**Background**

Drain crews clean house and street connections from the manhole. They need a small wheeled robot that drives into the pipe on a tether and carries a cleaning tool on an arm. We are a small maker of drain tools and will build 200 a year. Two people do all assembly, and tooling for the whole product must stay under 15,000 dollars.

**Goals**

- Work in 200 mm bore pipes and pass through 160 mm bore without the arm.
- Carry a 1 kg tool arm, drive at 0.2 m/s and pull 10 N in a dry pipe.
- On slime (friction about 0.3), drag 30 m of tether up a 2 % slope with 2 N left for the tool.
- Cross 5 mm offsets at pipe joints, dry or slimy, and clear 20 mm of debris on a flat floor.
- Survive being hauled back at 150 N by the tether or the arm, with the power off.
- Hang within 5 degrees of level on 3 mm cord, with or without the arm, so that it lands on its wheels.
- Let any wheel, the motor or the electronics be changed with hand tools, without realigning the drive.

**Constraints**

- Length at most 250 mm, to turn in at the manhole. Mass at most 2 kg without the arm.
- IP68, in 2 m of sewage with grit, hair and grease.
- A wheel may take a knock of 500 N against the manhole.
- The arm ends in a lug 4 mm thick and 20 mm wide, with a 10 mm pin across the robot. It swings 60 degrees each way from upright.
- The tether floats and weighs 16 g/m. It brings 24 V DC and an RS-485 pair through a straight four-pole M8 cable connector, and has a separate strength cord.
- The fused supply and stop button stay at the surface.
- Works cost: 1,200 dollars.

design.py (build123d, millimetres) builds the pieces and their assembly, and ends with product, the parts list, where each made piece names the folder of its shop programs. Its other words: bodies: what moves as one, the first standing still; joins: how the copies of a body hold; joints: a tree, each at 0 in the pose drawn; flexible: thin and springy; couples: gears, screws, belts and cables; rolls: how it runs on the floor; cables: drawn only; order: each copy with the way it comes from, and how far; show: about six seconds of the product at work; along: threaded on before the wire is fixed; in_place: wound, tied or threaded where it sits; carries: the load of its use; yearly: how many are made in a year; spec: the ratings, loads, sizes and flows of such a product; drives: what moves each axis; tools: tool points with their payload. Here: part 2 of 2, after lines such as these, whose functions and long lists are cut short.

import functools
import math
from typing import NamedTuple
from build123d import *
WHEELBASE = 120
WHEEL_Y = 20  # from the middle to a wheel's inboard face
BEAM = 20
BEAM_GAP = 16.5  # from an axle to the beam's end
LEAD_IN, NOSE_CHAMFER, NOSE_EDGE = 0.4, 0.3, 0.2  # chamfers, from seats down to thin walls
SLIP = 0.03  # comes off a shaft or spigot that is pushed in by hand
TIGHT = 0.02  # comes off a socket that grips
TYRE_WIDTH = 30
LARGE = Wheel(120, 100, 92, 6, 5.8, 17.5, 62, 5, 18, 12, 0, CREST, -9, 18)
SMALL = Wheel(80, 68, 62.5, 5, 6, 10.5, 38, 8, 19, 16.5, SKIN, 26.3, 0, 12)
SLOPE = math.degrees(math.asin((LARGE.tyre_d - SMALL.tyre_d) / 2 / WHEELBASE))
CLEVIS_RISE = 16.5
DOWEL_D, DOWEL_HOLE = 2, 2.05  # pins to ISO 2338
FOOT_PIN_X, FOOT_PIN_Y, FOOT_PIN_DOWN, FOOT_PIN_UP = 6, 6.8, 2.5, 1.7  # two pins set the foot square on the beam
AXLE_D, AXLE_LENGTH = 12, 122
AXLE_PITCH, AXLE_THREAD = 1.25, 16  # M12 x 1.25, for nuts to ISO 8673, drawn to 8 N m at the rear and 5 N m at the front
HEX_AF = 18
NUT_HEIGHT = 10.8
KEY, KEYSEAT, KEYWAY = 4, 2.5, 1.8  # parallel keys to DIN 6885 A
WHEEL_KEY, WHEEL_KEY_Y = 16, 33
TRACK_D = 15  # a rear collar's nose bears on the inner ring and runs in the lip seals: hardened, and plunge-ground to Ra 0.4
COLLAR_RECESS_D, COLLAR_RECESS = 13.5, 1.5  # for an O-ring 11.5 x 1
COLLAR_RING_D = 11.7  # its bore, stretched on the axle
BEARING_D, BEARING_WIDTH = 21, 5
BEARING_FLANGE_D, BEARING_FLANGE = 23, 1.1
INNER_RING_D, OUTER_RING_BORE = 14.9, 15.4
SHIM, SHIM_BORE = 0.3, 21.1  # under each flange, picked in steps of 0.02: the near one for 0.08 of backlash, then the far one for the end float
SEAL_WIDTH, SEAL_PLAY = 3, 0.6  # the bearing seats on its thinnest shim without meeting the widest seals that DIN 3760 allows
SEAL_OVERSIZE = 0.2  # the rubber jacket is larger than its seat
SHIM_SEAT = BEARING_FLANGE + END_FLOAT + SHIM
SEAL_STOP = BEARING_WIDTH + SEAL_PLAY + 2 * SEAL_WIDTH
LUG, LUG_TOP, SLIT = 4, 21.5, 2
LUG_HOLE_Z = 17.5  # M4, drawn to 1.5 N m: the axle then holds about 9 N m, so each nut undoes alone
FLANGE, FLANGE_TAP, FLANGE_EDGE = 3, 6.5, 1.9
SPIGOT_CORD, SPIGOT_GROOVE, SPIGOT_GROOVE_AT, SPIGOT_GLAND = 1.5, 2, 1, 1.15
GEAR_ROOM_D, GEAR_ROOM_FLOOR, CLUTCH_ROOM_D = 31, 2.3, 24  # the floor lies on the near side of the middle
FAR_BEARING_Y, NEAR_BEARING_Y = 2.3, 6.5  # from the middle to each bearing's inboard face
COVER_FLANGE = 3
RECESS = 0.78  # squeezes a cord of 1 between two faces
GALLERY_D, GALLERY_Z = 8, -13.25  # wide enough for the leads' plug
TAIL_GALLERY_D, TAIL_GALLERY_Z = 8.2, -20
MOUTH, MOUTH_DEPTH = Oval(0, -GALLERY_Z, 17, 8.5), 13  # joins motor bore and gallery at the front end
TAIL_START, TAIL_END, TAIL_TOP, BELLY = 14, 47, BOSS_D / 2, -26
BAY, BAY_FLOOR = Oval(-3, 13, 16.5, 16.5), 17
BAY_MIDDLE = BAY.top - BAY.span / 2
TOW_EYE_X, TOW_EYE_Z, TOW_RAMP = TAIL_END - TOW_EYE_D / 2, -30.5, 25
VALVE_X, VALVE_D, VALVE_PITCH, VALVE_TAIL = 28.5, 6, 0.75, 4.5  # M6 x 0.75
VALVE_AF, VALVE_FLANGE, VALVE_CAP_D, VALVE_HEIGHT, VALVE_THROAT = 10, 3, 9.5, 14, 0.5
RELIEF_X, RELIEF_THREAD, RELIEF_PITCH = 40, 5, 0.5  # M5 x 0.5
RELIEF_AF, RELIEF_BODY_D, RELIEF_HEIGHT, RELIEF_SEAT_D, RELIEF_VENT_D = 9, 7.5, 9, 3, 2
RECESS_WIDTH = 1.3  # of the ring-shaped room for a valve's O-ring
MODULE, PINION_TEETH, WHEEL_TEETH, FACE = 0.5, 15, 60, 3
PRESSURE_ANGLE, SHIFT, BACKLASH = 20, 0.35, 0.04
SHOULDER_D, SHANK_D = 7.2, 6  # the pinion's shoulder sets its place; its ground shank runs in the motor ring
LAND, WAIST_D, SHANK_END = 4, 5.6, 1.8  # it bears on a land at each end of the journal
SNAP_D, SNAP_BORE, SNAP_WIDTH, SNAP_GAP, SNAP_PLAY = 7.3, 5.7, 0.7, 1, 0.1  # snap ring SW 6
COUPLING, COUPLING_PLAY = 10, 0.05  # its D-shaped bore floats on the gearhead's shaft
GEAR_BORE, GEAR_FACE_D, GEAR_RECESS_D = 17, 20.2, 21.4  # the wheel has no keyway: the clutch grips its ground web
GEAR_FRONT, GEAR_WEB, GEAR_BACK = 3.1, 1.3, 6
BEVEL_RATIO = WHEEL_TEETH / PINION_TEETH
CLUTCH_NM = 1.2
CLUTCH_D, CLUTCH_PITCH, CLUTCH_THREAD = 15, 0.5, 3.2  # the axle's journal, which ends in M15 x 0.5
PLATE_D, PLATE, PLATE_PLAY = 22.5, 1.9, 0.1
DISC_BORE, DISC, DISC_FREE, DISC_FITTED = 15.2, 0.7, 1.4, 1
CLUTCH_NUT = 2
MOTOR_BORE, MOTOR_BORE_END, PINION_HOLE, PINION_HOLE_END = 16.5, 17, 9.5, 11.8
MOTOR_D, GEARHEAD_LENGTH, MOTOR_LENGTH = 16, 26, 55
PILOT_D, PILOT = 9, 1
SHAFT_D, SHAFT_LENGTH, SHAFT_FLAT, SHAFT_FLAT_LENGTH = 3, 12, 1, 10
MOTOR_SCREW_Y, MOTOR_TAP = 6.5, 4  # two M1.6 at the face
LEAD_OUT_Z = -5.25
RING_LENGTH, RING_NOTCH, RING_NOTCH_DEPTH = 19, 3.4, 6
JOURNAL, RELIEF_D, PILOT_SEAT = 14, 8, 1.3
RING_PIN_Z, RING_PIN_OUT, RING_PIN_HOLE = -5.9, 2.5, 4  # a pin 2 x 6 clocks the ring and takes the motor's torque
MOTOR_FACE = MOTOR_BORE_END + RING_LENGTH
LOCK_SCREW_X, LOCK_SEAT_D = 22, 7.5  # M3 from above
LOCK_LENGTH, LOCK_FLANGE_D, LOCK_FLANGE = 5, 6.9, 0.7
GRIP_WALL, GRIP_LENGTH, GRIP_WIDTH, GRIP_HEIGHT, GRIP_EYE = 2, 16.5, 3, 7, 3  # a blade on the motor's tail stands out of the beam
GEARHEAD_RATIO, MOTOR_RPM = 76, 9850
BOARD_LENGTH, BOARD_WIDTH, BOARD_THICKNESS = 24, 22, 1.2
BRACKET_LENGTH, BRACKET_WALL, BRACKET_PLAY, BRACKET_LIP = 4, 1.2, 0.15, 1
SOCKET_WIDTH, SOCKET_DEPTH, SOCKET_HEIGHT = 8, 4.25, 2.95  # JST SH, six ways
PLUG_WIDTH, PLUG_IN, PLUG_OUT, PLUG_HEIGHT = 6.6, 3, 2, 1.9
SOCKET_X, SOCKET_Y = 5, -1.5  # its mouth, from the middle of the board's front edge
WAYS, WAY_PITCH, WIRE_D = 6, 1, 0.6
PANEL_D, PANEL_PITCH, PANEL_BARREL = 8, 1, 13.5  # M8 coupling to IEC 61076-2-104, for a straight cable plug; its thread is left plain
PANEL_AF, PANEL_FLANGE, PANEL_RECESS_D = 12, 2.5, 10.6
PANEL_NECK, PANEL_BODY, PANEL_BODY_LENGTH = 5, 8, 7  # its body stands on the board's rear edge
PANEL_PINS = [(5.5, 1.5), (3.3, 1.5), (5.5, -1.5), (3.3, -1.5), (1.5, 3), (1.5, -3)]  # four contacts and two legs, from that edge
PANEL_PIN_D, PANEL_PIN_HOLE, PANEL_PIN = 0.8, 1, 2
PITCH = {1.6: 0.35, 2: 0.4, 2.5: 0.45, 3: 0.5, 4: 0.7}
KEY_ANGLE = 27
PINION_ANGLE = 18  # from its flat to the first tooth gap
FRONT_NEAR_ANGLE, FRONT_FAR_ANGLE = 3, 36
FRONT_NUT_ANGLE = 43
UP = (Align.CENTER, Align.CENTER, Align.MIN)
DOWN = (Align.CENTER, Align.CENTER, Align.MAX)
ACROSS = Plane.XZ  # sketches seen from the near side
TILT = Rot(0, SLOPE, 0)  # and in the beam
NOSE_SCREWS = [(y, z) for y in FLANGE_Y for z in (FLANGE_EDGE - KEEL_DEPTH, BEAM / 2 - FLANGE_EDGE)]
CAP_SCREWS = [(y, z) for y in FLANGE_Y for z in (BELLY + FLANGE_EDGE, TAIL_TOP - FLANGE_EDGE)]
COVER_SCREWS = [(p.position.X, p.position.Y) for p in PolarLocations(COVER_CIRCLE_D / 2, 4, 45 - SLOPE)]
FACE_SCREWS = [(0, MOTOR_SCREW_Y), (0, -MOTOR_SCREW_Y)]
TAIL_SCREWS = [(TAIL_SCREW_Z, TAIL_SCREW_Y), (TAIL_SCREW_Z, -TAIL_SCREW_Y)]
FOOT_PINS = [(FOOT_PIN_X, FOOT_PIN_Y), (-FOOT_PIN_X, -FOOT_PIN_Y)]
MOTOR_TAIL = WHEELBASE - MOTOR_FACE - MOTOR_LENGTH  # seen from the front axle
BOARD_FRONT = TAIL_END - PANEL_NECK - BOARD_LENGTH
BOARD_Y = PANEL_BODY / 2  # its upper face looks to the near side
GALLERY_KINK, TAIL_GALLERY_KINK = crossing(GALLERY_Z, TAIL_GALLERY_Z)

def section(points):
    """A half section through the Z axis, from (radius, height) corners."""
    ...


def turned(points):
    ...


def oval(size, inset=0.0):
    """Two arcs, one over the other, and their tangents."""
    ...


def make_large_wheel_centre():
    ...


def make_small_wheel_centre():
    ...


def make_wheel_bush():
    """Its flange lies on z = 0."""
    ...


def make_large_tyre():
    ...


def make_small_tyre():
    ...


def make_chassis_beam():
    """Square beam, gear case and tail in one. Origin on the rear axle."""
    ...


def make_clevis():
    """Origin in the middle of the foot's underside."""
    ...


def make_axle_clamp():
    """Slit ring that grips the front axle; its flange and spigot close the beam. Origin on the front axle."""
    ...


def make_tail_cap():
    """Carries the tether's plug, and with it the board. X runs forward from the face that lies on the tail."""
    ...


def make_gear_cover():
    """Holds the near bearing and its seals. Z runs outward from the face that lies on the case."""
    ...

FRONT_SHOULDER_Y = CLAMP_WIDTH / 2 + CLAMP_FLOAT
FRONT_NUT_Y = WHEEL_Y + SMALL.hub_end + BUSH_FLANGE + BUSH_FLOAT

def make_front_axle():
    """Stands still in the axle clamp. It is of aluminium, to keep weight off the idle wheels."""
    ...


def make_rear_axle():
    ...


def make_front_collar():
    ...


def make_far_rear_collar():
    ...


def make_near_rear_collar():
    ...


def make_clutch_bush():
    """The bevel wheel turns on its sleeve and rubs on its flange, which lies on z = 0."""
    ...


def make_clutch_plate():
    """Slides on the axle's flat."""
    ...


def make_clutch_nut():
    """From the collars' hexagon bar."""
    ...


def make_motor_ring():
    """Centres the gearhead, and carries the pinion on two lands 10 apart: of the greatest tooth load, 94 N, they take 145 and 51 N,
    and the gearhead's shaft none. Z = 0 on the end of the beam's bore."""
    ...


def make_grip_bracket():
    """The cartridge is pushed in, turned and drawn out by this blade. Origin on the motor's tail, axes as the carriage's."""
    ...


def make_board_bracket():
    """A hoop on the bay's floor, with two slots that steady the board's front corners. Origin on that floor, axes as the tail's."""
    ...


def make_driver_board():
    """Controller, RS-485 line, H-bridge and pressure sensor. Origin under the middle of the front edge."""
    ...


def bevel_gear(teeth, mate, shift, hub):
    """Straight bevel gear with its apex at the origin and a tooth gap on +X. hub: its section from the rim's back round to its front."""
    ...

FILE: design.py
def make_bevel_wheel():
    """Its front falls away under the roots, so that the tooth cutter runs out clear of the web."""
    rim, recess, inside, web, edge = MODULE * WHEEL_TEETH / 2 - 0.3, GEAR_RECESS_D / 2, GEAR_BORE / 2, GEAR_FRONT + GEAR_WEB, NOSE_EDGE
    steps = [(rim, GEAR_BACK), (recess + LEAD_IN, GEAR_BACK), (recess, web), (inside + edge, web), (inside, web - edge), (inside, GEAR_FRONT), (GEAR_FACE_D / 2, GEAR_FRONT)]
    return bevel_gear(WHEEL_TEETH, PINION_TEETH, -SHIFT, steps)


def make_disc_spring():
    """As fitted: its inner edge lies on z = 0."""
    inside, outside, cone = DISC_BORE / 2, PLATE_D / 2, DISC_FITTED - DISC
    land = 0.2
    return turned([(inside, 0), (inside + land, 0), (outside, cone), (outside, DISC_FITTED), (outside - land, DISC_FITTED), (inside, DISC)])


SNAP_AT = MOTOR_BORE_END + JOURNAL + SNAP_PLAY


def make_bevel_pinion():
    """In one with its shank. Its D-shaped bore takes only the torque from the gearhead's shaft."""
    shoulder, shank, waist, groove = SHOULDER_D / 2, (SHANK_D - SLIP) / 2, WAIST_D / 2, SNAP_BORE / 2
    neck, start, end = MODULE * WHEEL_TEETH / 2 + 0.8, MOTOR_BORE_END, MOTOR_BORE_END + JOURNAL + SHANK_END
    first, second, snap = start + LAND, start + JOURNAL - LAND, SNAP_AT + SNAP_WIDTH
    steps = [(shoulder, neck), (shoulder, start), (shank, start), (shank, first), (waist, first), (waist, second), (shank, second), (shank, SNAP_AT),
             (groove, SNAP_AT), (groove, snap), (shank, snap), (shank, end - LEAD_IN), (shank - LEAD_IN, end), (0, end)]
    with BuildPart() as gear:
        with Locations(Rot(0, 0, PINION_ANGLE)):
            add(bevel_gear(PINION_TEETH, WHEEL_TEETH, SHIFT, steps))
        with BuildSketch(Plane.XY.offset(end)):
            Circle(SHAFT_D / 2 + COUPLING_PLAY)
            with Locations((SHAFT_FLAT + COUPLING_PLAY, 0)):
                Rectangle(SHAFT_D, SHAFT_D, align=(Align.MIN, Align.CENTER), mode=Mode.SUBTRACT)
        extrude(amount=-COUPLING, mode=Mode.SUBTRACT)
    return gear.part


def make_gearmotor_case():
    with BuildPart() as case:
        r, seam = MOTOR_D / 2, 0.3
        revolve(section([(0, PILOT_D), (SHAFT_D / 2 + 0.05, PILOT_D), (SHAFT_D / 2 + 0.05, -PILOT), ((PILOT_D - SLIP) / 2, -PILOT), ((PILOT_D - SLIP) / 2, 0), (r, 0),
                         (r, GEARHEAD_LENGTH - seam), (r - seam, GEARHEAD_LENGTH), (r, GEARHEAD_LENGTH + seam), (r, MOTOR_LENGTH), (0, MOTOR_LENGTH)]), Axis.Z)
        with Locations(*FACE_SCREWS):
            Cylinder(1.6 / 2, MOTOR_TAP, align=UP, mode=Mode.SUBTRACT)
        with Locations(Pos(0, 0, MOTOR_LENGTH)), Locations(*TAIL_SCREWS):
            Cylinder(1.6 / 2, MOTOR_TAP, align=DOWN, mode=Mode.SUBTRACT)
    return case.part


def make_gearmotor_shaft():
    with BuildPart() as shaft:
        with Locations((0, 0, -SHAFT_LENGTH)):
            Cylinder(SHAFT_D / 2 - 0.005, SHAFT_LENGTH + PILOT_D - 0.05, align=UP)
        with Locations((SHAFT_FLAT, 0, SHAFT_FLAT_LENGTH - SHAFT_LENGTH)):
            Box(SHAFT_D, SHAFT_D, SHAFT_LENGTH, align=(Align.MIN, Align.CENTER, Align.MAX), mode=Mode.SUBTRACT)
    return shaft.part


def ring(bore_d, outside_d, width, edge=0.0):
    with BuildPart() as part:
        Cylinder(outside_d / 2, width, align=UP)
        if edge:
            chamfer(part.edges().filter_by(GeomType.CIRCLE), edge)
        Cylinder(bore_d / 2, width, align=UP, mode=Mode.SUBTRACT)
    return part.part


def make_outer_ring():
    with BuildPart() as part:
        add(ring(OUTER_RING_BORE, BEARING_D, BEARING_WIDTH, NOSE_CHAMFER))
        add(ring(BEARING_D - 2 * BEARING_FLANGE, BEARING_FLANGE_D, BEARING_FLANGE))
    return part.part


def make_snap_ring():
    with BuildPart() as part:
        Cylinder(SNAP_D / 2, SNAP_WIDTH, align=UP)
        Cylinder(SNAP_BORE / 2, SNAP_WIDTH, align=UP, mode=Mode.SUBTRACT)
        Box(SNAP_GAP, SNAP_D, SNAP_WIDTH, align=(Align.CENTER, Align.MIN, Align.MIN), mode=Mode.SUBTRACT)
    return part.part


def make_lip_seal():
    """The sprung lip faces -Z, and pressure from there presses it on."""
    shaft, seat, jacket = TRACK_D / 2, (BEARING_D + SEAL_OVERSIZE) / 2, 0.8
    lip = [(0.5, SEAL_WIDTH), (0.5, 2.3), (-0.2, 1.3), (0.4, 0.5), (1.2, 0.5), (1.6, 0.9), (1.6, 1.5), (1.2, 1.9), (1.2, SEAL_WIDTH - jacket)]
    return turned([(seat - jacket, 0), (seat, 0), (seat, SEAL_WIDTH), *((shaft + r, z) for r, z in lip), (seat - jacket, SEAL_WIDTH - jacket)])


def oval_ring(size):
    """An O-ring as it lies in the groove of that spigot."""
    line = (Plane.YZ.offset(SPIGOT_GROOVE_AT + SPIGOT_GROOVE / 2) * oval(size, SPIGOT_GLAND / 2)).wire()
    with BuildPart() as part:
        with BuildSketch(Plane(line @ 0, z_dir=line % 0)):
            Circle(SPIGOT_CORD / 2)
        sweep(path=line)
    return part.part


def o_ring(bore_d, cord):
    with BuildPart() as part:
        Torus((bore_d + cord) / 2, cord / 2)
    return part.part


def key(length):
    with BuildPart() as part:
        with BuildSketch(Plane.YZ):
            SlotOverall(length, KEY, rotation=90)
        extrude(amount=KEY)
    return part.part


def hex_nut(size, across, height):
    flat, corner, edge = across / 2, across / math.sqrt(3), 0.8
    with BuildPart() as nut:
        with BuildSketch():
            RegularPolygon(flat, 6, major_radius=False)
        extrude(amount=height)
        revolve(section([(size / 2, 0), (flat - 0.2, 0), (corner + 0.1, edge), (corner + 0.1, height - edge), (flat - 0.2, height), (size / 2, height)]), Axis.Z, mode=Mode.INTERSECT)
    return nut.part


def make_wheel_nut():
    return hex_nut(AXLE_D, HEX_AF, NUT_HEIGHT)


def dowel(length):
    r, edge = DOWEL_D / 2, 0.2
    return turned([(0, 0), (r - edge, 0), (r, edge), (r, length - edge), (r - edge, length), (0, length)])


def screw(size, length, head_d, head, socket, top_d=None):
    """The head stands on z = 0; a button head narrows to top_d."""
    r, tip = size / 2, 0.12 * size
    crown = [(head_d / 2, 0), (head_d / 2, 0.15 * head), (0.4 * head_d, 0.65 * head), (top_d / 2, head)] if top_d else [(head_d / 2, 0), (head_d / 2, 0.9 * head), (0.46 * head_d, head)]
    with BuildPart() as part:
        revolve(section([(0, -length), (r - tip, -length), (r, tip - length), (r, 0), *crown, (0, head)]), Axis.Z)
        with BuildSketch(Plane.XY.offset(head)):
            RegularPolygon(socket / 2, 6, major_radius=False)
        extrude(amount=-0.55 * head, mode=Mode.SUBTRACT)
    return part.part


def make_lock_screw():
    with BuildPart() as part:
        add(screw(3, LOCK_LENGTH, 5.7, 1.65, 2, 2.6))
        Cylinder(LOCK_FLANGE_D / 2, LOCK_FLANGE, align=UP)
    return part.part


def valve_flange(across, thread):
    """A hexagon on z = 0, with the room for its O-ring."""
    with BuildPart() as flange:
        with BuildSketch():
            RegularPolygon(across / 2, 6, major_radius=False, rotation=30)
        extrude(amount=VALVE_FLANGE)
        Cylinder(thread / 2 + RECESS_WIDTH, RECESS, align=UP, mode=Mode.SUBTRACT)
        Cylinder(thread / 2, VALVE_FLANGE, align=UP, mode=Mode.SUBTRACT)
    return flange.part


def make_fill_valve():
    r, stem, cap, neck, throat = VALVE_D / 2, VALVE_CAP_D / 2 - 1, VALVE_CAP_D / 2, VALVE_FLANGE + 2, VALVE_THROAT / 2
    with BuildPart() as valve:
        add(valve_flange(VALVE_AF, VALVE_D))
        revolve(section([(throat, -VALVE_TAIL), (r, -VALVE_TAIL), (r, VALVE_FLANGE), (stem, VALVE_FLANGE), (stem, neck), (cap, neck), (cap, VALVE_HEIGHT - 1),
                         (stem, VALVE_HEIGHT), (0, VALVE_HEIGHT), (0, neck), (r / 2, neck), (r / 2, 1 - VALVE_TAIL), (throat, 1 - VALVE_TAIL)]), Axis.Z)
    return valve.part


def make_relief_valve():
    """Opens only outward."""
    r, body, seat = RELIEF_THREAD / 2, RELIEF_BODY_D / 2, RELIEF_SEAT_D / 2
    with BuildPart() as valve:
        add(valve_flange(RELIEF_AF, RELIEF_THREAD))
        revolve(section([(seat, -VALVE_TAIL), (r, -VALVE_TAIL), (r, VALVE_FLANGE), (body, VALVE_FLANGE), (body, RELIEF_HEIGHT - LEAD_IN), (body - LEAD_IN, RELIEF_HEIGHT),
                         (0, RELIEF_HEIGHT), (0, VALVE_FLANGE), (seat, VALVE_FLANGE)]), Axis.Z)
        with Locations(ACROSS), Locations((0, VALVE_FLANGE + RELIEF_VENT_D)):
            Cylinder(RELIEF_VENT_D / 2, RELIEF_BODY_D + 1, mode=Mode.SUBTRACT)
    return valve.part


def make_panel_plug():
    """Its flange lies under z = 0, inside the cap, with the coupling above. Its pins point along +Y, into the board."""
    r, mouth = PANEL_D / 2, 7
    with BuildPart() as plug:
        with BuildSketch():
            RegularPolygon(PANEL_AF / 2, 6, major_radius=False)
        extrude(amount=-PANEL_FLANGE)
        Cylinder(PANEL_RECESS_D / 2, RECESS, align=DOWN, mode=Mode.SUBTRACT)
        Cylinder(r, PANEL_BARREL, align=UP)
        Cylinder(r, PANEL_FLANGE, align=DOWN)
        Cylinder(r - 0.5, PANEL_NECK, align=DOWN)
        with Locations((0, 0, -PANEL_NECK)):
            Box(PANEL_BODY, PANEL_BODY, PANEL_BODY_LENGTH, align=DOWN)
        with Locations(*[Pos(-y, BOARD_Y, -PANEL_NECK - x) * Rot(-90, 0, 0) for x, y in PANEL_PINS]):
            Cylinder(PANEL_PIN_D / 2, PANEL_PIN, align=UP)
        with Locations((0, 0, PANEL_BARREL - mouth)):
            Cylinder(r - 1.1, mouth, align=UP, mode=Mode.SUBTRACT)
            with Locations((0.5, 1.7), (0.5, -1.7), (-1.45, 1.08), (-1.45, -1.08)):
                Cylinder(0.5, mouth - 1.5, align=UP)
    return plug.part


PLUG_Z = SOCKET_HEIGHT / 2
PLUG_RIB = 0.25


def plug_section(play=0.0):
    """A lead plug's outline, with the two ribs that key it."""
    with BuildSketch(Plane.YZ) as outline:
        with Locations((0, PLUG_Z)):
            Rectangle(PLUG_WIDTH + 2 * play, PLUG_HEIGHT + 2 * play)
        with Locations((0, PLUG_Z + PLUG_HEIGHT / 4)):
            Rectangle(PLUG_WIDTH + 2 * PLUG_RIB + 2 * play, PLUG_HEIGHT / 4 + 2 * play)
    return outline.sketch


def make_lead_socket():
    """Stands on the board, with its mouth at x = 0 facing +X."""
    with BuildPart() as socket:
        Box(SOCKET_DEPTH, SOCKET_WIDTH, SOCKET_HEIGHT, align=(Align.MAX, Align.CENTER, Align.MIN))
        extrude(plug_section(-TIGHT), -PLUG_IN, mode=Mode.SUBTRACT)
    return socket.part


def make_lead_plug():
    with BuildPart() as plug:
        extrude(plug_section(), -PLUG_IN)
        Box(PLUG_OUT, SOCKET_WIDTH - 1, SOCKET_HEIGHT - 0.1, align=(Align.MIN, Align.CENTER, Align.MIN))
    return plug.part


# Places. The carriage stands on its four tyres, so the beam slopes down to the front.

FRONT = Pos(0, 0, SMALL.tyre_d / 2) * Rot(0, -SLOPE, 0)
REAR = FRONT * Pos(WHEELBASE, 0, 0)
TAIL = REAR * TILT
NEAR, FAR = -1, 1
SIDES = (NEAR, FAR)
AHEAD = Rot(0, -90, 0)  # turns Z to the front
ASTERN = Rot(0, 90, 0)
BELOW = Rot(180, 0, 0)
MOTOR = REAR * Pos(-MOTOR_FACE, 0, 0) * AHEAD
PINION = REAR * AHEAD * Rot(0, 0, 180)
CAP = TAIL * Pos(TAIL_END, 0, 0) * Rot(0, 0, 180)
BOARD = TAIL * Pos(BOARD_FRONT, BOARD_Y + BOARD_THICKNESS, BAY_MIDDLE) * Rot(90, 0, 0)
SOCKET = BOARD * Pos(SOCKET_X, SOCKET_Y, BOARD_THICKNESS) * Rot(0, 0, 180)
PANEL = TAIL * Pos(TAIL_END, 0, BAY_MIDDLE) * ASTERN
VALVE, RELIEF = (TAIL * Pos(x, 0, TAIL_TOP) for x in (VALVE_X, RELIEF_X))
CLEVIS = FRONT * Pos(WHEELBASE / 2, 0, BEAM / 2)
LOCK = REAR * Pos(-LOCK_SCREW_X, 0, BEAM / 2)


def on_axle(axle, side, y, angle=0):
    """On that side of an axle, y from the middle, with Z pointing outward."""
    return axle * Pos(0, side * y, 0) * Rot(0, -angle, 0) * Rot(-side * 90, 0, 0)


BEARINGS = [on_axle(REAR, NEAR, NEAR_BEARING_Y), on_axle(REAR, FAR, FAR_BEARING_Y)]
SEALS = [place * Pos(0, 0, z) * way for place in BEARINGS for z, way in ((SEAL_STOP, BELOW), (SEAL_STOP - 2 * SEAL_WIDTH, Pos()))]  # toward the water, toward the air
LARGE_WHEELS = [on_axle(REAR, side, WHEEL_Y, KEY_ANGLE) for side in SIDES]
SMALL_WHEELS = [on_axle(FRONT, NEAR, WHEEL_Y, FRONT_NEAR_ANGLE), on_axle(FRONT, FAR, WHEEL_Y, FRONT_FAR_ANGLE)]
BUSHES = [wheel * end for wheel in SMALL_WHEELS for end in (Pos(0, 0, SMALL.hub_start) * BELOW, Pos(0, 0, SMALL.hub_end))]
REAR_SHAFT = on_axle(REAR, NEAR, 0, KEY_ANGLE)
COVER = on_axle(REAR, NEAR, BEAM / 2)

if __name__ == "__main__":
    large_centre, large_tyre = make_large_wheel_centre(), make_large_tyre()
    small_centre, small_tyre = make_small_wheel_centre(), make_small_tyre()
    front_collar, bush, nut, seal = make_front_collar(), make_wheel_bush(), make_wheel_nut(), make_lip_seal()
    inner, outer = ring(AXLE_D, INNER_RING_D, BEARING_WIDTH), make_outer_ring()
    wheel_key, collar_seal, shim, foot_pin = key(WHEEL_KEY), o_ring(COLLAR_RING_D, 1), ring(SHIM_BORE, BEARING_FLANGE_D, SHIM), dowel(4)
    cover_screw, flange_screw = screw(2.5, 8, 4.5, 2.5, 2), screw(2, 8, 3.8, 2, 1.5)
    motor_screw, bracket_screw = screw(1.6, 16, 3, 1.6, 1.5), screw(1.6, 5, 3, 1.6, 1.5)
    key_floor = AXLE_D / 2 - KEYSEAT
    assembly = Compound(children=[
        REAR * make_chassis_beam(),  # Chassis beam-1
        CLEVIS * make_clevis(),  # Clevis-1
        *[CLEVIS * Pos(x, y, -FOOT_PIN_DOWN) * foot_pin for x, y in FOOT_PINS],  # Foot pin
        FRONT * make_axle_clamp(),  # Axle clamp-1
        COVER * make_gear_cover(),  # Gear cover-1
        CAP * make_tail_cap(),  # Tail cap-1
        *[place * large_centre for place in LARGE_WHEELS],  # Large wheel centre
        *[place * large_tyre for place in LARGE_WHEELS],  # Large tyre
        *[place * small_centre for place in SMALL_WHEELS],  # Small wheel centre
        *[place * small_tyre for place in SMALL_WHEELS],  # Small tyre
        *[place * bush for place in BUSHES],  # Wheel bush
        REAR_SHAFT * make_rear_axle(),  # Rear axle-1
        on_axle(FRONT, NEAR, 0) * make_front_axle(),  # Front axle-1
        *[on_axle(FRONT, side, FRONT_SHOULDER_Y) * front_collar for side in SIDES],  # Front collar
        on_axle(REAR, NEAR, WHEEL_Y) * BELOW * make_near_rear_collar(),  # Near rear collar-1
        on_axle(REAR, FAR, WHEEL_Y) * BELOW * make_far_rear_collar(),  # Far rear collar-1
        *[on_axle(REAR, side, WHEEL_Y + LARGE.hub_end) * nut for side in SIDES],  # Wheel nut
        *[on_axle(FRONT, side, FRONT_NUT_Y, FRONT_NUT_ANGLE) * nut for side in SIDES],  # Wheel nut
        *[place * inner for place in BEARINGS],  # Bearing inner ring
        *[place * outer for place in BEARINGS],  # Bearing outer ring
        *[place * Pos(0, 0, SHIM_SEAT - SHIM) * shim for place in BEARINGS],  # Bearing shim
        *[place * seal for place in SEALS],  # Lip seal
        *[on_axle(REAR, side, WHEEL_Y - COLLAR_RECESS / 2) * collar_seal for side in SIDES],  # Collar O-ring
        COVER * Pos(0, 0, -RECESS / 2) * o_ring(GEAR_ROOM_D, 1),  # Cover O-ring-1
        FRONT * Pos(BEAM_GAP, 0, 0) * oval_ring(MOUTH),  # Spigot O-ring-1
        CAP * oval_ring(BAY),  # Cap O-ring-1
        PANEL * Pos(0, 0, -RECESS / 2) * o_ring(PANEL_D, 1),  # Plug O-ring-1
        VALVE * Pos(0, 0, RECESS / 2) * o_ring(VALVE_D, 1),  # Valve O-ring-1
        VALVE * make_fill_valve(),  # Fill valve-1
        RELIEF * Pos(0, 0, RECESS / 2) * o_ring(RELIEF_THREAD, 1),  # Relief O-ring-1
        RELIEF * make_relief_valve(),  # Relief valve-1
        *[REAR_SHAFT * Pos(key_floor, 0, -side * WHEEL_KEY_Y) * wheel_key for side in SIDES],  # Wheel key
        REAR_SHAFT * Pos(0, 0, GEAR_FRONT + GEAR_WEB) * make_clutch_bush(),  # Clutch bush-1
        REAR_SHAFT * make_bevel_wheel(),  # Bevel wheel-1
        REAR_SHAFT * Pos(0, 0, GEAR_FRONT - PLATE) * make_clutch_plate(),  # Clutch plate-1
        REAR_SHAFT * Pos(0, 0, GEAR_FRONT - PLATE - DISC_FITTED) * make_disc_spring(),  # Disc spring-1
        REAR_SHAFT * Pos(0, 0, GEAR_FRONT - PLATE - DISC_FITTED - CLUTCH_NUT) * make_clutch_nut(),  # Clutch nut-1
        PINION * make_bevel_pinion(),  # Bevel pinion-1
        PINION * Pos(0, 0, SNAP_AT) * make_snap_ring(),  # Snap ring-1
        MOTOR * make_gearmotor_case(),  # Gearmotor-1
        PINION * Pos(0, 0, MOTOR_FACE) * make_gearmotor_shaft(),  # Gearmotor shaft-1
        MOTOR * Pos(0, 0, -RING_LENGTH) * make_motor_ring(),  # Motor ring-1
        MOTOR * Pos(RING_PIN_Z, 0, -RING_LENGTH - RING_PIN_OUT) * dowel(6),  # Ring pin-1
        *[MOTOR * Pos(x, y, RING_NOTCH_DEPTH - RING_LENGTH) * BELOW * motor_screw for x, y in FACE_SCREWS],  # Motor screw
        LOCK * Pos(0, 0, -RECESS / 2) * o_ring(3, 1),  # Screw O-ring-1
        LOCK * make_lock_screw(),  # Lock screw-1
        FRONT * Pos(MOTOR_TAIL, 0, 0) * make_grip_bracket(),  # Grip bracket-1
        *[MOTOR * Pos(x, y, MOTOR_LENGTH + GRIP_WALL) * bracket_screw for x, y in TAIL_SCREWS],  # Bracket screw
        TAIL * Pos(BAY_FLOOR, 0, 0) * make_board_bracket(),  # Board bracket-1
        BOARD * make_driver_board(),  # Driver board-1
        SOCKET * make_lead_socket(),  # Lead socket-1
        SOCKET * make_lead_plug(),  # Lead plug-1
        PANEL * make_panel_plug(),  # Panel plug-1
        PANEL * Pos(0, 0, FLANGE) * hex_nut(PANEL_D, 13, 4),  # Panel nut-1
        *[COVER * Pos(x, y, COVER_FLANGE) * cover_screw for x, y in COVER_SCREWS],  # Cover screw
        *[FRONT * Pos(BEAM_GAP - FLANGE, y, z) * AHEAD * flange_screw for y, z in NOSE_SCREWS],  # Flange screw
        *[TAIL * Pos(TAIL_END + FLANGE, y, z) * ASTERN * flange_screw for y, z in CAP_SCREWS],  # Flange screw
        FRONT * Pos(SLIT / 2 + LUG, 0, LUG_HOLE_Z) * ASTERN * screw(4, 10, 7.6, 2.2, 2.5, 3.4),  # Clamp screw-1
    ])


def spot(place, x=0, y=0, z=0):
    return [round(v, 3) for v in (place * Pos(x, y, z)).position]


def way(x=0, y=0, z=0):
    """A direction of the carriage."""
    return [round(v, 5) for v in Vector(x, y, z).rotate(Axis.Y, -SLOPE)]


def copies(name, *numbers):
    return [f"{name}-{n}" for n in numbers]


def put(names, direction, travel):
    return {"put": names if isinstance(names, list) else [names], "from": direction, "travel": travel}


def bearing(n):
    return [f"Bearing inner ring-{n}", f"Bearing outer ring-{n}"]


def made(folder, material, finish):
    return {"folder": folder, "material": material, "finish": finish}


def lead(stations):
    """Six wires side by side, through (place, point, heading, step from wire to wire)."""
    colours = ("red", "black", "yellow", "green", "blue", "white")
    return [{"d": WIRE_D, "finish": f"{colour} plastic",
             "through": [["frame", spot(place, *(Vector(point) + Vector(step) * (k - (WAYS - 1) / 2))), heading] for place, point, heading, step in stations]}
            for k, colour in enumerate(colours)]


FORWARD, BACK, OVER, UNDER = way(x=-1), way(x=1), way(z=1), way(z=-1)
AFT, FORE, UPWARD = [1, 0, 0], [-1, 0, 0], [0, 0, 1]  # of the tail
NEAR_SIDE, FAR_SIDE, KEY_SIDE = way(y=-1), way(y=1), way(math.cos(math.radians(KEY_ANGLE)), 0, math.sin(math.radians(KEY_ANGLE)))

ALUMINIUM, CAST, BRONZE, ACETAL = "aluminium 6061-T6", "aluminium A356", "phosphor bronze", "acetal (POM)"
STAINLESS, HARD_STAINLESS = "stainless steel 303", "stainless steel 420"
DARK = "#2c2c2c paint"
VOLTS = 24
GEARMOTOR = f"planetary gearmotor 16 x 55, brushed DC {VOLTS} V 5 W, {GEARHEAD_RATIO}:1, {MOTOR_RPM} rpm, with Hall encoder"
AXLE_THREADS = [{"male": True, "d": AXLE_D, "pitch": AXLE_PITCH, "from": [0, 0, s * AXLE_LENGTH / 2], "to": [0, 0, s * (AXLE_LENGTH / 2 - AXLE_THREAD)]} for s in SIDES]
CLUTCH_THREADS = [{"male": male, "d": CLUTCH_D, "pitch": CLUTCH_PITCH, "from": [0, 0, start], "to": [0, 0, start + length]}
                  for male, start, length in ((True, -FAR_BEARING_Y, CLUTCH_THREAD), (False, 0, CLUTCH_NUT))]
BEARING = "flanged ball bearing F6801-2RS, stainless, 12 x 21 x 5"
AXLE_SPEED = round(6 * MOTOR_RPM / GEARHEAD_RATIO / BEVEL_RATIO)  # degrees a second: 0.2 m/s
AXLES = ("Rear axle-1", "Rear axle-1", "Front axle-1", "Front axle-1")  # of each nut
PAYLOAD_KG = 1
RECOVERY_PULL = 150  # newtons, when a stuck robot is hauled back

# The motor's leads turn in the mouth, run back through the gallery, and lie in a loop over the board,
# which lets it come right out of the bay before their plug is pulled.
FLAT, BUNCHED, UPRIGHT = (0, WAY_PITCH, 0), (0, 0, 0.8), (0, 0, WAY_PITCH)
TURN_X, TURN_R = MOTOR_TAIL - GRIP_WALL - 1, (LEAD_OUT_Z - GALLERY_Z) / 2
PLUG_X, PLUG_Y, LOOP_X, LOOP_Z, LOOP_R = BOARD_FRONT + SOCKET_X - PLUG_OUT, BOARD_Y - PLUG_Z, 32, BAY_MIDDLE + SOCKET_Y, 2.5
MOTOR_LEADS = [
    (FRONT, (MOTOR_TAIL, 0, LEAD_OUT_Z), FORWARD, FLAT), (FRONT, (TURN_X, 0, LEAD_OUT_Z), FORWARD, FLAT),
    (FRONT, (TURN_X - TURN_R, 0, LEAD_OUT_Z - TURN_R), UNDER, FLAT), (FRONT, (TURN_X, 0, GALLERY_Z), BACK, FLAT),
    (REAR, (GALLERY_KINK - GALLERY_D, 0, GALLERY_Z), BACK, FLAT), (TAIL, (TAIL_GALLERY_KINK + GALLERY_D, 0, TAIL_GALLERY_Z), AFT, FLAT),
    (TAIL, (BAY_FLOOR + BRACKET_LENGTH, 0, TAIL_GALLERY_Z), AFT, BUNCHED), (TAIL, (LOOP_X, PLUG_Y - 4 * LOOP_R, LOOP_Z), AFT, UPRIGHT),
    (TAIL, (LOOP_X + LOOP_R, PLUG_Y - 3 * LOOP_R, LOOP_Z), FAR_SIDE, UPRIGHT), (TAIL, (LOOP_X, PLUG_Y - 2 * LOOP_R, LOOP_Z), FORE, UPRIGHT),
    (TAIL, (PLUG_X, PLUG_Y - 2 * LOOP_R, LOOP_Z), FORE, UPRIGHT), (TAIL, (PLUG_X - LOOP_R, PLUG_Y - LOOP_R, LOOP_Z), FAR_SIDE, UPRIGHT),
    (TAIL, (PLUG_X, PLUG_Y, LOOP_Z), AFT, UPRIGHT),
]

product = {
    "name": "Wheeled drain pipe cleaning robot",
    "yearly": 200,
    "pieces": {
        "Chassis beam": made("chassis_beam", ALUMINIUM, "#55260a paint"),
        "Clevis": made("clevis", ALUMINIUM, DARK),
        "Axle clamp": made("axle_clamp", ALUMINIUM, DARK),
        "Gear cover": made("gear_cover", ALUMINIUM, DARK),
        "Tail cap": made("tail_cap", ALUMINIUM, DARK),
        "Large wheel centre": made("large_wheel_centre", CAST, "aluminium"),
        "Small wheel centre": made("small_wheel_centre", CAST, "aluminium"),
        "Large tyre": made("large_tyre", "rubber NBR", "#050505 rubber"),
        "Small tyre": made("small_tyre", "rubber NBR", "#050505 rubber"),
        "Wheel bush": made("wheel_bush", ACETAL, "black plastic"),
        "Rear axle": {**made("rear_axle", STAINLESS, "blackened steel"), "threads": [*AXLE_THREADS, CLUTCH_THREADS[0]]},
        "Front axle": {**made("front_axle", ALUMINIUM, "#2b2c2f anodised aluminium"), "threads": AXLE_THREADS},
        "Front collar": made("front_collar", STAINLESS, "blackened steel"),
        "Near rear collar": made("near_rear_collar", HARD_STAINLESS, "blackened steel"),
        "Far rear collar": made("far_rear_collar", HARD_STAINLESS, "blackened steel"),
        "Clutch bush": made("clutch_bush", BRONZE, BRONZE),
        "Clutch plate": made("clutch_plate", BRONZE, BRONZE),
        "Clutch nut": {**made("clutch_nut", STAINLESS, "stainless steel"), "threads": CLUTCH_THREADS[1:]},
        "Motor ring": made("motor_ring", BRONZE, BRONZE),
        "Grip bracket": made("grip_bracket", "PA12", "white plastic"),
        "Board bracket": made("board_bracket", "PA12", "white plastic"),
        "Driver board": made("driver_board", "FR4", "green plastic"),
        "Wheel nut": {"bought": "ISO4032 M12x1.25", "material": "stainless steel 316", "finish": "#8c0000 paint"},  # ISO 8673, the same nut with the fine thread
        "Bearing inner ring": {"bought": BEARING, "material": "stainless steel 420", "finish": "stainless steel", "grams": 2.3},
        "Bearing outer ring": {"bought": BEARING, "material": "stainless steel 420", "finish": "stainless steel", "grams": 4.8},
        "Bearing shim": {"bought": "shim ring 21.1 x 23, 0.1 to 0.5 thick as measured", "material": "stainless spring steel 301", "finish": "stainless steel", "grams": 0.2},
        "Disc spring": {"bought": f"disc spring {PLATE_D} x {DISC_BORE} x {DISC}, free height {DISC_FREE}, 620 N at {DISC_FITTED}", "material": "spring steel", "finish": "blackened steel", "grams": 1.2},
        "Snap ring": {"bought": "shaft snap ring SW 6", "material": "stainless spring steel 301", "finish": "stainless steel", "flexible": True, "grams": 0.1},
        "Lip seal": {"bought": "radial lip seal 15 x 21 x 3, with stainless garter spring", "material": "rubber NBR", "finish": "black rubber", "grams": 1.3},
        "Collar O-ring": {"bought": "ORING 11.5x1", "material": "rubber NBR"},
        "Cover O-ring": {"bought": "ORING 31x1", "material": "rubber NBR"},
        "Spigot O-ring": {"bought": "O-ring of 18.5 bore and 1.5 cord, laid round an oval spigot", "material": "rubber NBR", "finish": "black rubber", "grams": 0.14},
        "Cap O-ring": {"bought": "O-ring of 21.5 bore and 1.5 cord, laid round an oval spigot", "material": "rubber NBR", "finish": "black rubber", "grams": 0.16},
        "Plug O-ring": {"bought": "ORING 8x1", "material": "rubber NBR"},
        "Valve O-ring": {"bought": "ORING 6x1", "material": "rubber NBR"},
        "Relief O-ring": {"bought": "ORING 5x1", "material": "rubber NBR"},
        "Relief valve": {"bought": "miniature relief valve M5 x 0.5, opens at 0.3 bar", "material": "stainless steel 316", "finish": "stainless steel", "grams": 3.5,
                         "threads": [{"male": True, "d": RELIEF_THREAD, "pitch": RELIEF_PITCH, "from": [0, 0, 0], "to": [0, 0, -VALVE_TAIL]}]},
        "Fill valve": {"bought": "Schrader fill valve M6 x 0.75 with sealing cap and 0.5 throat", "material": "stainless steel 316", "finish": "stainless steel", "grams": 5,
                       "threads": [{"male": True, "d": VALVE_D, "pitch": VALVE_PITCH, "from": [0, 0, 0], "to": [0, 0, -VALVE_TAIL]}]},
        "Wheel key": {"bought": "parallel key DIN 6885 A 4 x 4 x 16", "material": "stainless steel 316", "finish": "stainless steel", "grams": 1.9},
        "Bevel wheel": {"bought": "hardened bevel gear, module 0.5, 60 teeth, plain bore 17, ground web", "material": "case-hardening steel 16MnCr5", "finish": "steel", "grams": 7.5},
        "Bevel pinion": {"bought": "hardened bevel pinion, module 0.5, 15 teeth, ground shank 6 with D-shaped bore 3", "material": "case-hardening steel 16MnCr5", "finish": "steel", "grams": 4.2},
        "Gearmotor": {"bought": GEARMOTOR, "material": "stainless steel 304", "finish": "stainless steel", "grams": 54,
                      "threads": [*({"male": False, "d": 1.6, "pitch": PITCH[1.6], "from": [x, y, 0], "to": [x, y, MOTOR_TAP]} for x, y in FACE_SCREWS),
                                  *({"male": False, "d": 1.6, "pitch": PITCH[1.6], "from": [x, y, MOTOR_LENGTH], "to": [x, y, MOTOR_LENGTH - MOTOR_TAP]} for x, y in TAIL_SCREWS)]},
        "Gearmotor shaft": {"bought": GEARMOTOR, "material": "stainless steel 420", "finish": "steel", "grams": 1},
        "Foot pin": {"bought": "ISO2338 2x4", "material": "stainless steel 304", "finish": "stainless steel"},
        "Ring pin": {"bought": "ISO2338 2x6", "material": "stainless steel 304", "finish": "stainless steel"},
        "Motor screw": {"bought": "ISO4762 M1.6x16"},
        "Bracket screw": {"bought": "ISO4762 M1.6x5"},
        "Screw O-ring": {"bought": "ORING 3x1", "material": "rubber NBR"},
        "Lock screw": {"bought": "flanged button head screw M3 x 5, ISO 7380-2", "material": "stainless steel 304", "finish": "stainless steel", "grams": 0.6,
                       "threads": [{"male": True, "d": 3, "pitch": PITCH[3], "from": [0, 0, 0], "to": [0, 0, -LOCK_LENGTH]}]},
        "Cover screw": {"bought": "ISO4762 M2.5x8", "material": "stainless steel 304", "finish": "stainless steel"},
        "Flange screw": {"bought": "ISO4762 M2x8", "material": "stainless steel 304", "finish": "blackened steel"},
        "Clamp screw": {"bought": "ISO7380 M4x10", "material": "stainless steel 304", "finish": "blackened steel"},
        "Lead socket": {"bought": "JST SH socket SM06B-SRSS-TB, 1 A", "material": "PA6", "finish": "#e8e0c8 plastic", "grams": 0.15},
        "Lead plug": {"bought": "JST SH plug SHR-06V-S, 1 A", "material": "PA6", "finish": "white plastic", "grams": 0.08},
        "Panel plug": {"bought": "M8 panel plug, 4 pins, 30 V 4 A, IP68, with angled pins for a board", "material": "stainless steel 316", "finish": "stainless steel", "grams": 5,
                       "threads": [{"male": True, "d": PANEL_D, "pitch": PANEL_PITCH, "from": [0, 0, 0], "to": [0, 0, PANEL_BARREL]}]},
        "Panel nut": {"bought": "ISO4035 M8x1", "material": "stainless steel 316", "finish": "stainless steel"},
    },
    "bodies": {
        "frame": ["Chassis beam-1"],
        "rear wheels": ["Rear axle-1", "Clutch bush-1", "Bevel wheel-1", "Clutch plate-1", "Disc spring-1", "Clutch nut-1", "Near rear collar-1", "Far rear collar-1",
                        *(c for name in ("Large wheel centre", "Large tyre", "Wheel key", "Collar O-ring", "Bearing inner ring", "Wheel nut") for c in copies(name, 1, 2))],
        "near front wheel": ["Small wheel centre-1", "Small tyre-1", *copies("Wheel bush", 1, 2)],
        "far front wheel": ["Small wheel centre-2", "Small tyre-2", *copies("Wheel bush", 3, 4)],
        "motor shaft": ["Gearmotor shaft-1", "Bevel pinion-1", "Snap ring-1"],
    },
    "joins": [
        # TIG all round the foot, so that no crevice stays open: a square butt 1.5 deep, dressed flush. The beam is bored afterwards.
        # The recovery pull puts 5 MPa on the beam beside it, where the softened metal still yields at about 100.
        ["Clevis-1", "Chassis beam-1", "weld"],
        *([f"{size} tyre-{n}", f"{size} wheel centre-{n}", "overmould"] for size in ("Large", "Small") for n in (1, 2)),
        *([f"Wheel bush-{n}", f"Small wheel centre-{(n + 1) // 2}", "press"] for n in (1, 2, 3, 4)),
        *([name, "Gear cover-1", "press"] for name in copies("Lip seal", 1, 2)),
        *([name, "Chassis beam-1", "press"] for name in copies("Lip seal", 3, 4)),
        ["Snap ring-1", "Bevel pinion-1", "snap"],
        ["Ring pin-1", "Motor ring-1", "press"],
        ["Front axle-1", "Axle clamp-1", "clamp"],
        *([name, "Rear axle-1", "press"] for name in copies("Bearing inner ring", 1, 2)),
        # Not glue but medium threadlocker, which a spanner undoes; every metric screw gets it too
        *([f"Wheel nut-{n}", axle, "glue"] for n, axle in enumerate(AXLES, 1)),
        ["Clutch nut-1", "Rear axle-1", "glue"],
        *([name, "Driver board-1", "solder"] for name in ("Lead socket-1", "Panel plug-1")),
        ["Lead plug-1", "Lead socket-1", "press"],  # a friction lock that pulls apart by hand
    ],
    "joints": [
        {"name": "rear axle", "type": "hinge", "on": "frame", "moves": "rear wheels", "at": spot(REAR), "axis": FAR_SIDE},
        *({"name": f"front axle {side}", "type": "hinge", "on": "frame", "moves": f"{side} front wheel", "at": spot(wheel, z=TYRE_WIDTH / 2), "axis": FAR_SIDE}
          for side, wheel in zip(("near", "far"), SMALL_WHEELS)),
        {"name": "pinion", "type": "hinge", "on": "frame", "moves": "motor shaft", "at": spot(MOTOR), "axis": FORWARD},
    ],
    "couples": [{"follows": "pinion", "drive": "rear axle", "ratio": BEVEL_RATIO, "between": ["Bevel pinion-1", "Bevel wheel-1"]}],
    # One sealed gearmotor drives the rear wheels through a bevel pair and the slip clutch. The front wheels idle, and the pipe's curved floor steers
    # 18.4 mN m an ampere over 0.02 A idle, x 304 x 0.6 efficiency: 0.6 N m at 0.2 A, 0.9 N m at the current limit.
    # With the payload the rear tyres carry 15.3 N, and pull 10 N in a dry pipe (0.6 N m) and 4.7 N in a slimy one.
    # The tether must be of the floating kind, 16 g a metre at most: 30 m of it drag 1.5 N, which with bushes and a 2 % slope leaves 2.2 N for the tool.
    "drives": [{"joint": "rear axle", "by": ["Gearmotor-1", "Gearmotor shaft-1"], "rated": 0.6, "peak": 0.9, "speed": AXLE_SPEED, "brake": False}],
    "rolls": {"along": [1, 0, 0], "wheels": [["rear axle", "Large tyre-1"], ["front axle near", "Small tyre-1"], ["front axle far", "Small tyre-2"]], "driven_by": "rear axle"},
    "tools": [{"on": "Clevis-1", "at": spot(CLEVIS, z=CLEVIS_RISE), "payload_kg": PAYLOAD_KG}],
    "carries": [{"on": ["Clevis-1"], "newtons": 10 * PAYLOAD_KG}],
    # Rails: 24 V, 0.31 A, from the fused supply at the surface, whose latching stop button cuts it; 3.3 V, 15 mA, from the board's step-down converter.
    # Tether, to the panel plug J1 on the board: 24 V, ground and one RS-485 pair. 30 m of 0.25 mm2 lose 1.4 V at the current limit,
    # and lift the ground by 0.7 V, where the pair bears 7. The controller counts the encoder, reports the body's air pressure, and stops if the line falls silent.
    # Motor leads, J2 to the gearmotor: both outputs of the DRV8871 (limited to 0.29 A), 3.3 V, ground, encoder A and B.
    # There is no brake: both inputs high short the motor. Resistors pull them high, so a motor that is hauled round with the supply cut
    # wakes the bridge at 6.5 V and shorts itself; the clutch then holds its current under 0.22 A. The wires are AWG 28, 1 A. A tool brings its own cable.
    "cables": lead(MOTOR_LEADS),
    "order": [
        {"put": ["Chassis beam-1"]},
        put(copies("Foot pin", 1, 2), OVER, 10),
        put("Clevis-1", OVER, 30),
        put("Lip seal-3", NEAR_SIDE, 35),
        put("Lip seal-4", NEAR_SIDE, 35),
        put("Bearing shim-2", NEAR_SIDE, 30),
        # The clutch is greased, run in for ten turns, and set with a torque wrench before the bearings go on.
        {"group": "rear shaft", "steps": [{"put": ["Rear axle-1"]}, *(put(f"{name}-1", FAR_SIDE, 70) for name in ("Clutch bush", "Bevel wheel", "Clutch plate", "Disc spring", "Clutch nut")),
                                          put(bearing(1), NEAR_SIDE, 70), put(bearing(2), FAR_SIDE, 70)]},
        put("@rear shaft", NEAR_SIDE, 90),
        # Motor and pinion go in and come out through the beam's front end, with the rear axle in place.
        {"group": "drive", "steps": [
            {"put": ["Motor ring-1"]},
            put("Ring pin-1", BACK, 10),
            put("Bevel pinion-1", BACK, 25),
            put("Snap ring-1", FORWARD, 10),
            put(["Gearmotor-1", "Gearmotor shaft-1"], FORWARD, 20),
            put(copies("Motor screw", 1, 2), BACK, 30),
            put("Grip bracket-1", FORWARD, 15),
            put(copies("Bracket screw", 1, 2), FORWARD, 30),
        ]},
        put("@drive", FORWARD, 110),
        put("Screw O-ring-1", OVER, 15),
        put("Lock screw-1", OVER, 25),
        # The mesh is open to view until the cover goes on; its shim is changed until the backlash is right.
        {"group": "cover", "steps": [{"put": ["Gear cover-1"]}, put("Lip seal-1", FAR_SIDE, 15), put("Lip seal-2", FAR_SIDE, 15), put(["Cover O-ring-1", "Bearing shim-1"], FAR_SIDE, 10)]},
        put("@cover", NEAR_SIDE, 70),
        put(copies("Cover screw", 1, 2, 3, 4), NEAR_SIDE, 20),
        # The motor's leads are drawn through the gallery by a wire, plug first, and plugged in while the board is still outside the bay.
        put("Board bracket-1", AFT, 40),
        {"group": "tail", "steps": [
            {"put": ["Driver board-1"]},
            put(["Lead socket-1", "Panel plug-1"], NEAR_SIDE, 10),
            put("Plug O-ring-1", AFT, 20),
            {"group": "cap", "steps": [{"put": ["Tail cap-1"]}, put("Cap O-ring-1", FORE, 10)]},
            put("@cap", AFT, 25),
            put("Panel nut-1", AFT, 15),
            put("Lead plug-1", FORE, 12),
        ]},
        put("@tail", AFT, 35),
        put(copies("Flange screw", 5, 6, 7, 8), AFT, 20),
        {"group": "valve", "steps": [{"put": ["Fill valve-1"]}, put("Valve O-ring-1", [0, 0, -1], 10)]},
        put("@valve", UPWARD, 15),
        {"group": "relief", "steps": [{"put": ["Relief valve-1"]}, put("Relief O-ring-1", [0, 0, -1], 10)]},
        put("@relief", UPWARD, 15),
        {"group": "clamp", "steps": [{"put": ["Axle clamp-1"]}, put("Spigot O-ring-1", BACK, 10)]},
        put("@clamp", FORWARD, 20),
        put(copies("Flange screw", 1, 2, 3, 4), FORWARD, 40),
        # With one nut off and the clamp slack, the front axle pulls out again and frees the flange screws.
        put("Front axle-1", NEAR_SIDE, 80),
        put("Clamp screw-1", BACK, 15),
        *(step for n, side, inward, rear_collar in ((1, NEAR_SIDE, FAR_SIDE, "Near rear collar-1"), (2, FAR_SIDE, NEAR_SIDE, "Far rear collar-1")) for step in (
            put(rear_collar, side, 60),
            put(f"Collar O-ring-{n}", side, 50),  # over a fitting sleeve that covers thread and keyseat
            put(f"Wheel key-{n}", KEY_SIDE, 10),
            {"group": f"large wheel {n}", "steps": [{"put": [f"Large wheel centre-{n}"]}, {"put": [f"Large tyre-{n}"], "in_place": "poured"}]},
            put(f"@large wheel {n}", side, 50),
            put(f"Wheel nut-{n}", side, 20),
            put(f"Front collar-{n}", side, 60),
            {"group": f"small wheel {n}", "steps": [{"put": [f"Small wheel centre-{n}"]}, {"put": [f"Small tyre-{n}"], "in_place": "poured"},
                                                    put(f"Wheel bush-{2 * n - 1}", inward, 15), put(f"Wheel bush-{2 * n}", side, 20)]},
            put(f"@small wheel {n}", side, 50),
            put(f"Wheel nut-{n + 2}", side, 20),
        )),
    ],
    "show": [{"move": {"rear axle": -1.5 * AXLE_SPEED}, "seconds": 2.4}, {"move": {"rear axle": -0.5 * AXLE_SPEED}, "seconds": 1.6}, {"move": {"rear axle": -2 * AXLE_SPEED}, "seconds": 2.4}],
    "spec": {
        "size": [219, AXLE_LENGTH, LARGE.tyre_d],
        "grams": 1500,
        "volts": VOLTS, "watts": 7.5, "ip": 68,
        "loads": [{"on": "Clevis-1", "newtons": RECOVERY_PULL, "way": BACK, "at": spot(CLEVIS, z=CLEVIS_RISE)},
                  {"on": "Chassis beam-1", "newtons": RECOVERY_PULL, "way": AFT, "at": spot(TAIL, TOW_EYE_X, 0, TOW_EYE_Z)},
                  {"joint": "rear axle", "newton_metres": CLUTCH_NM}],
    },
}
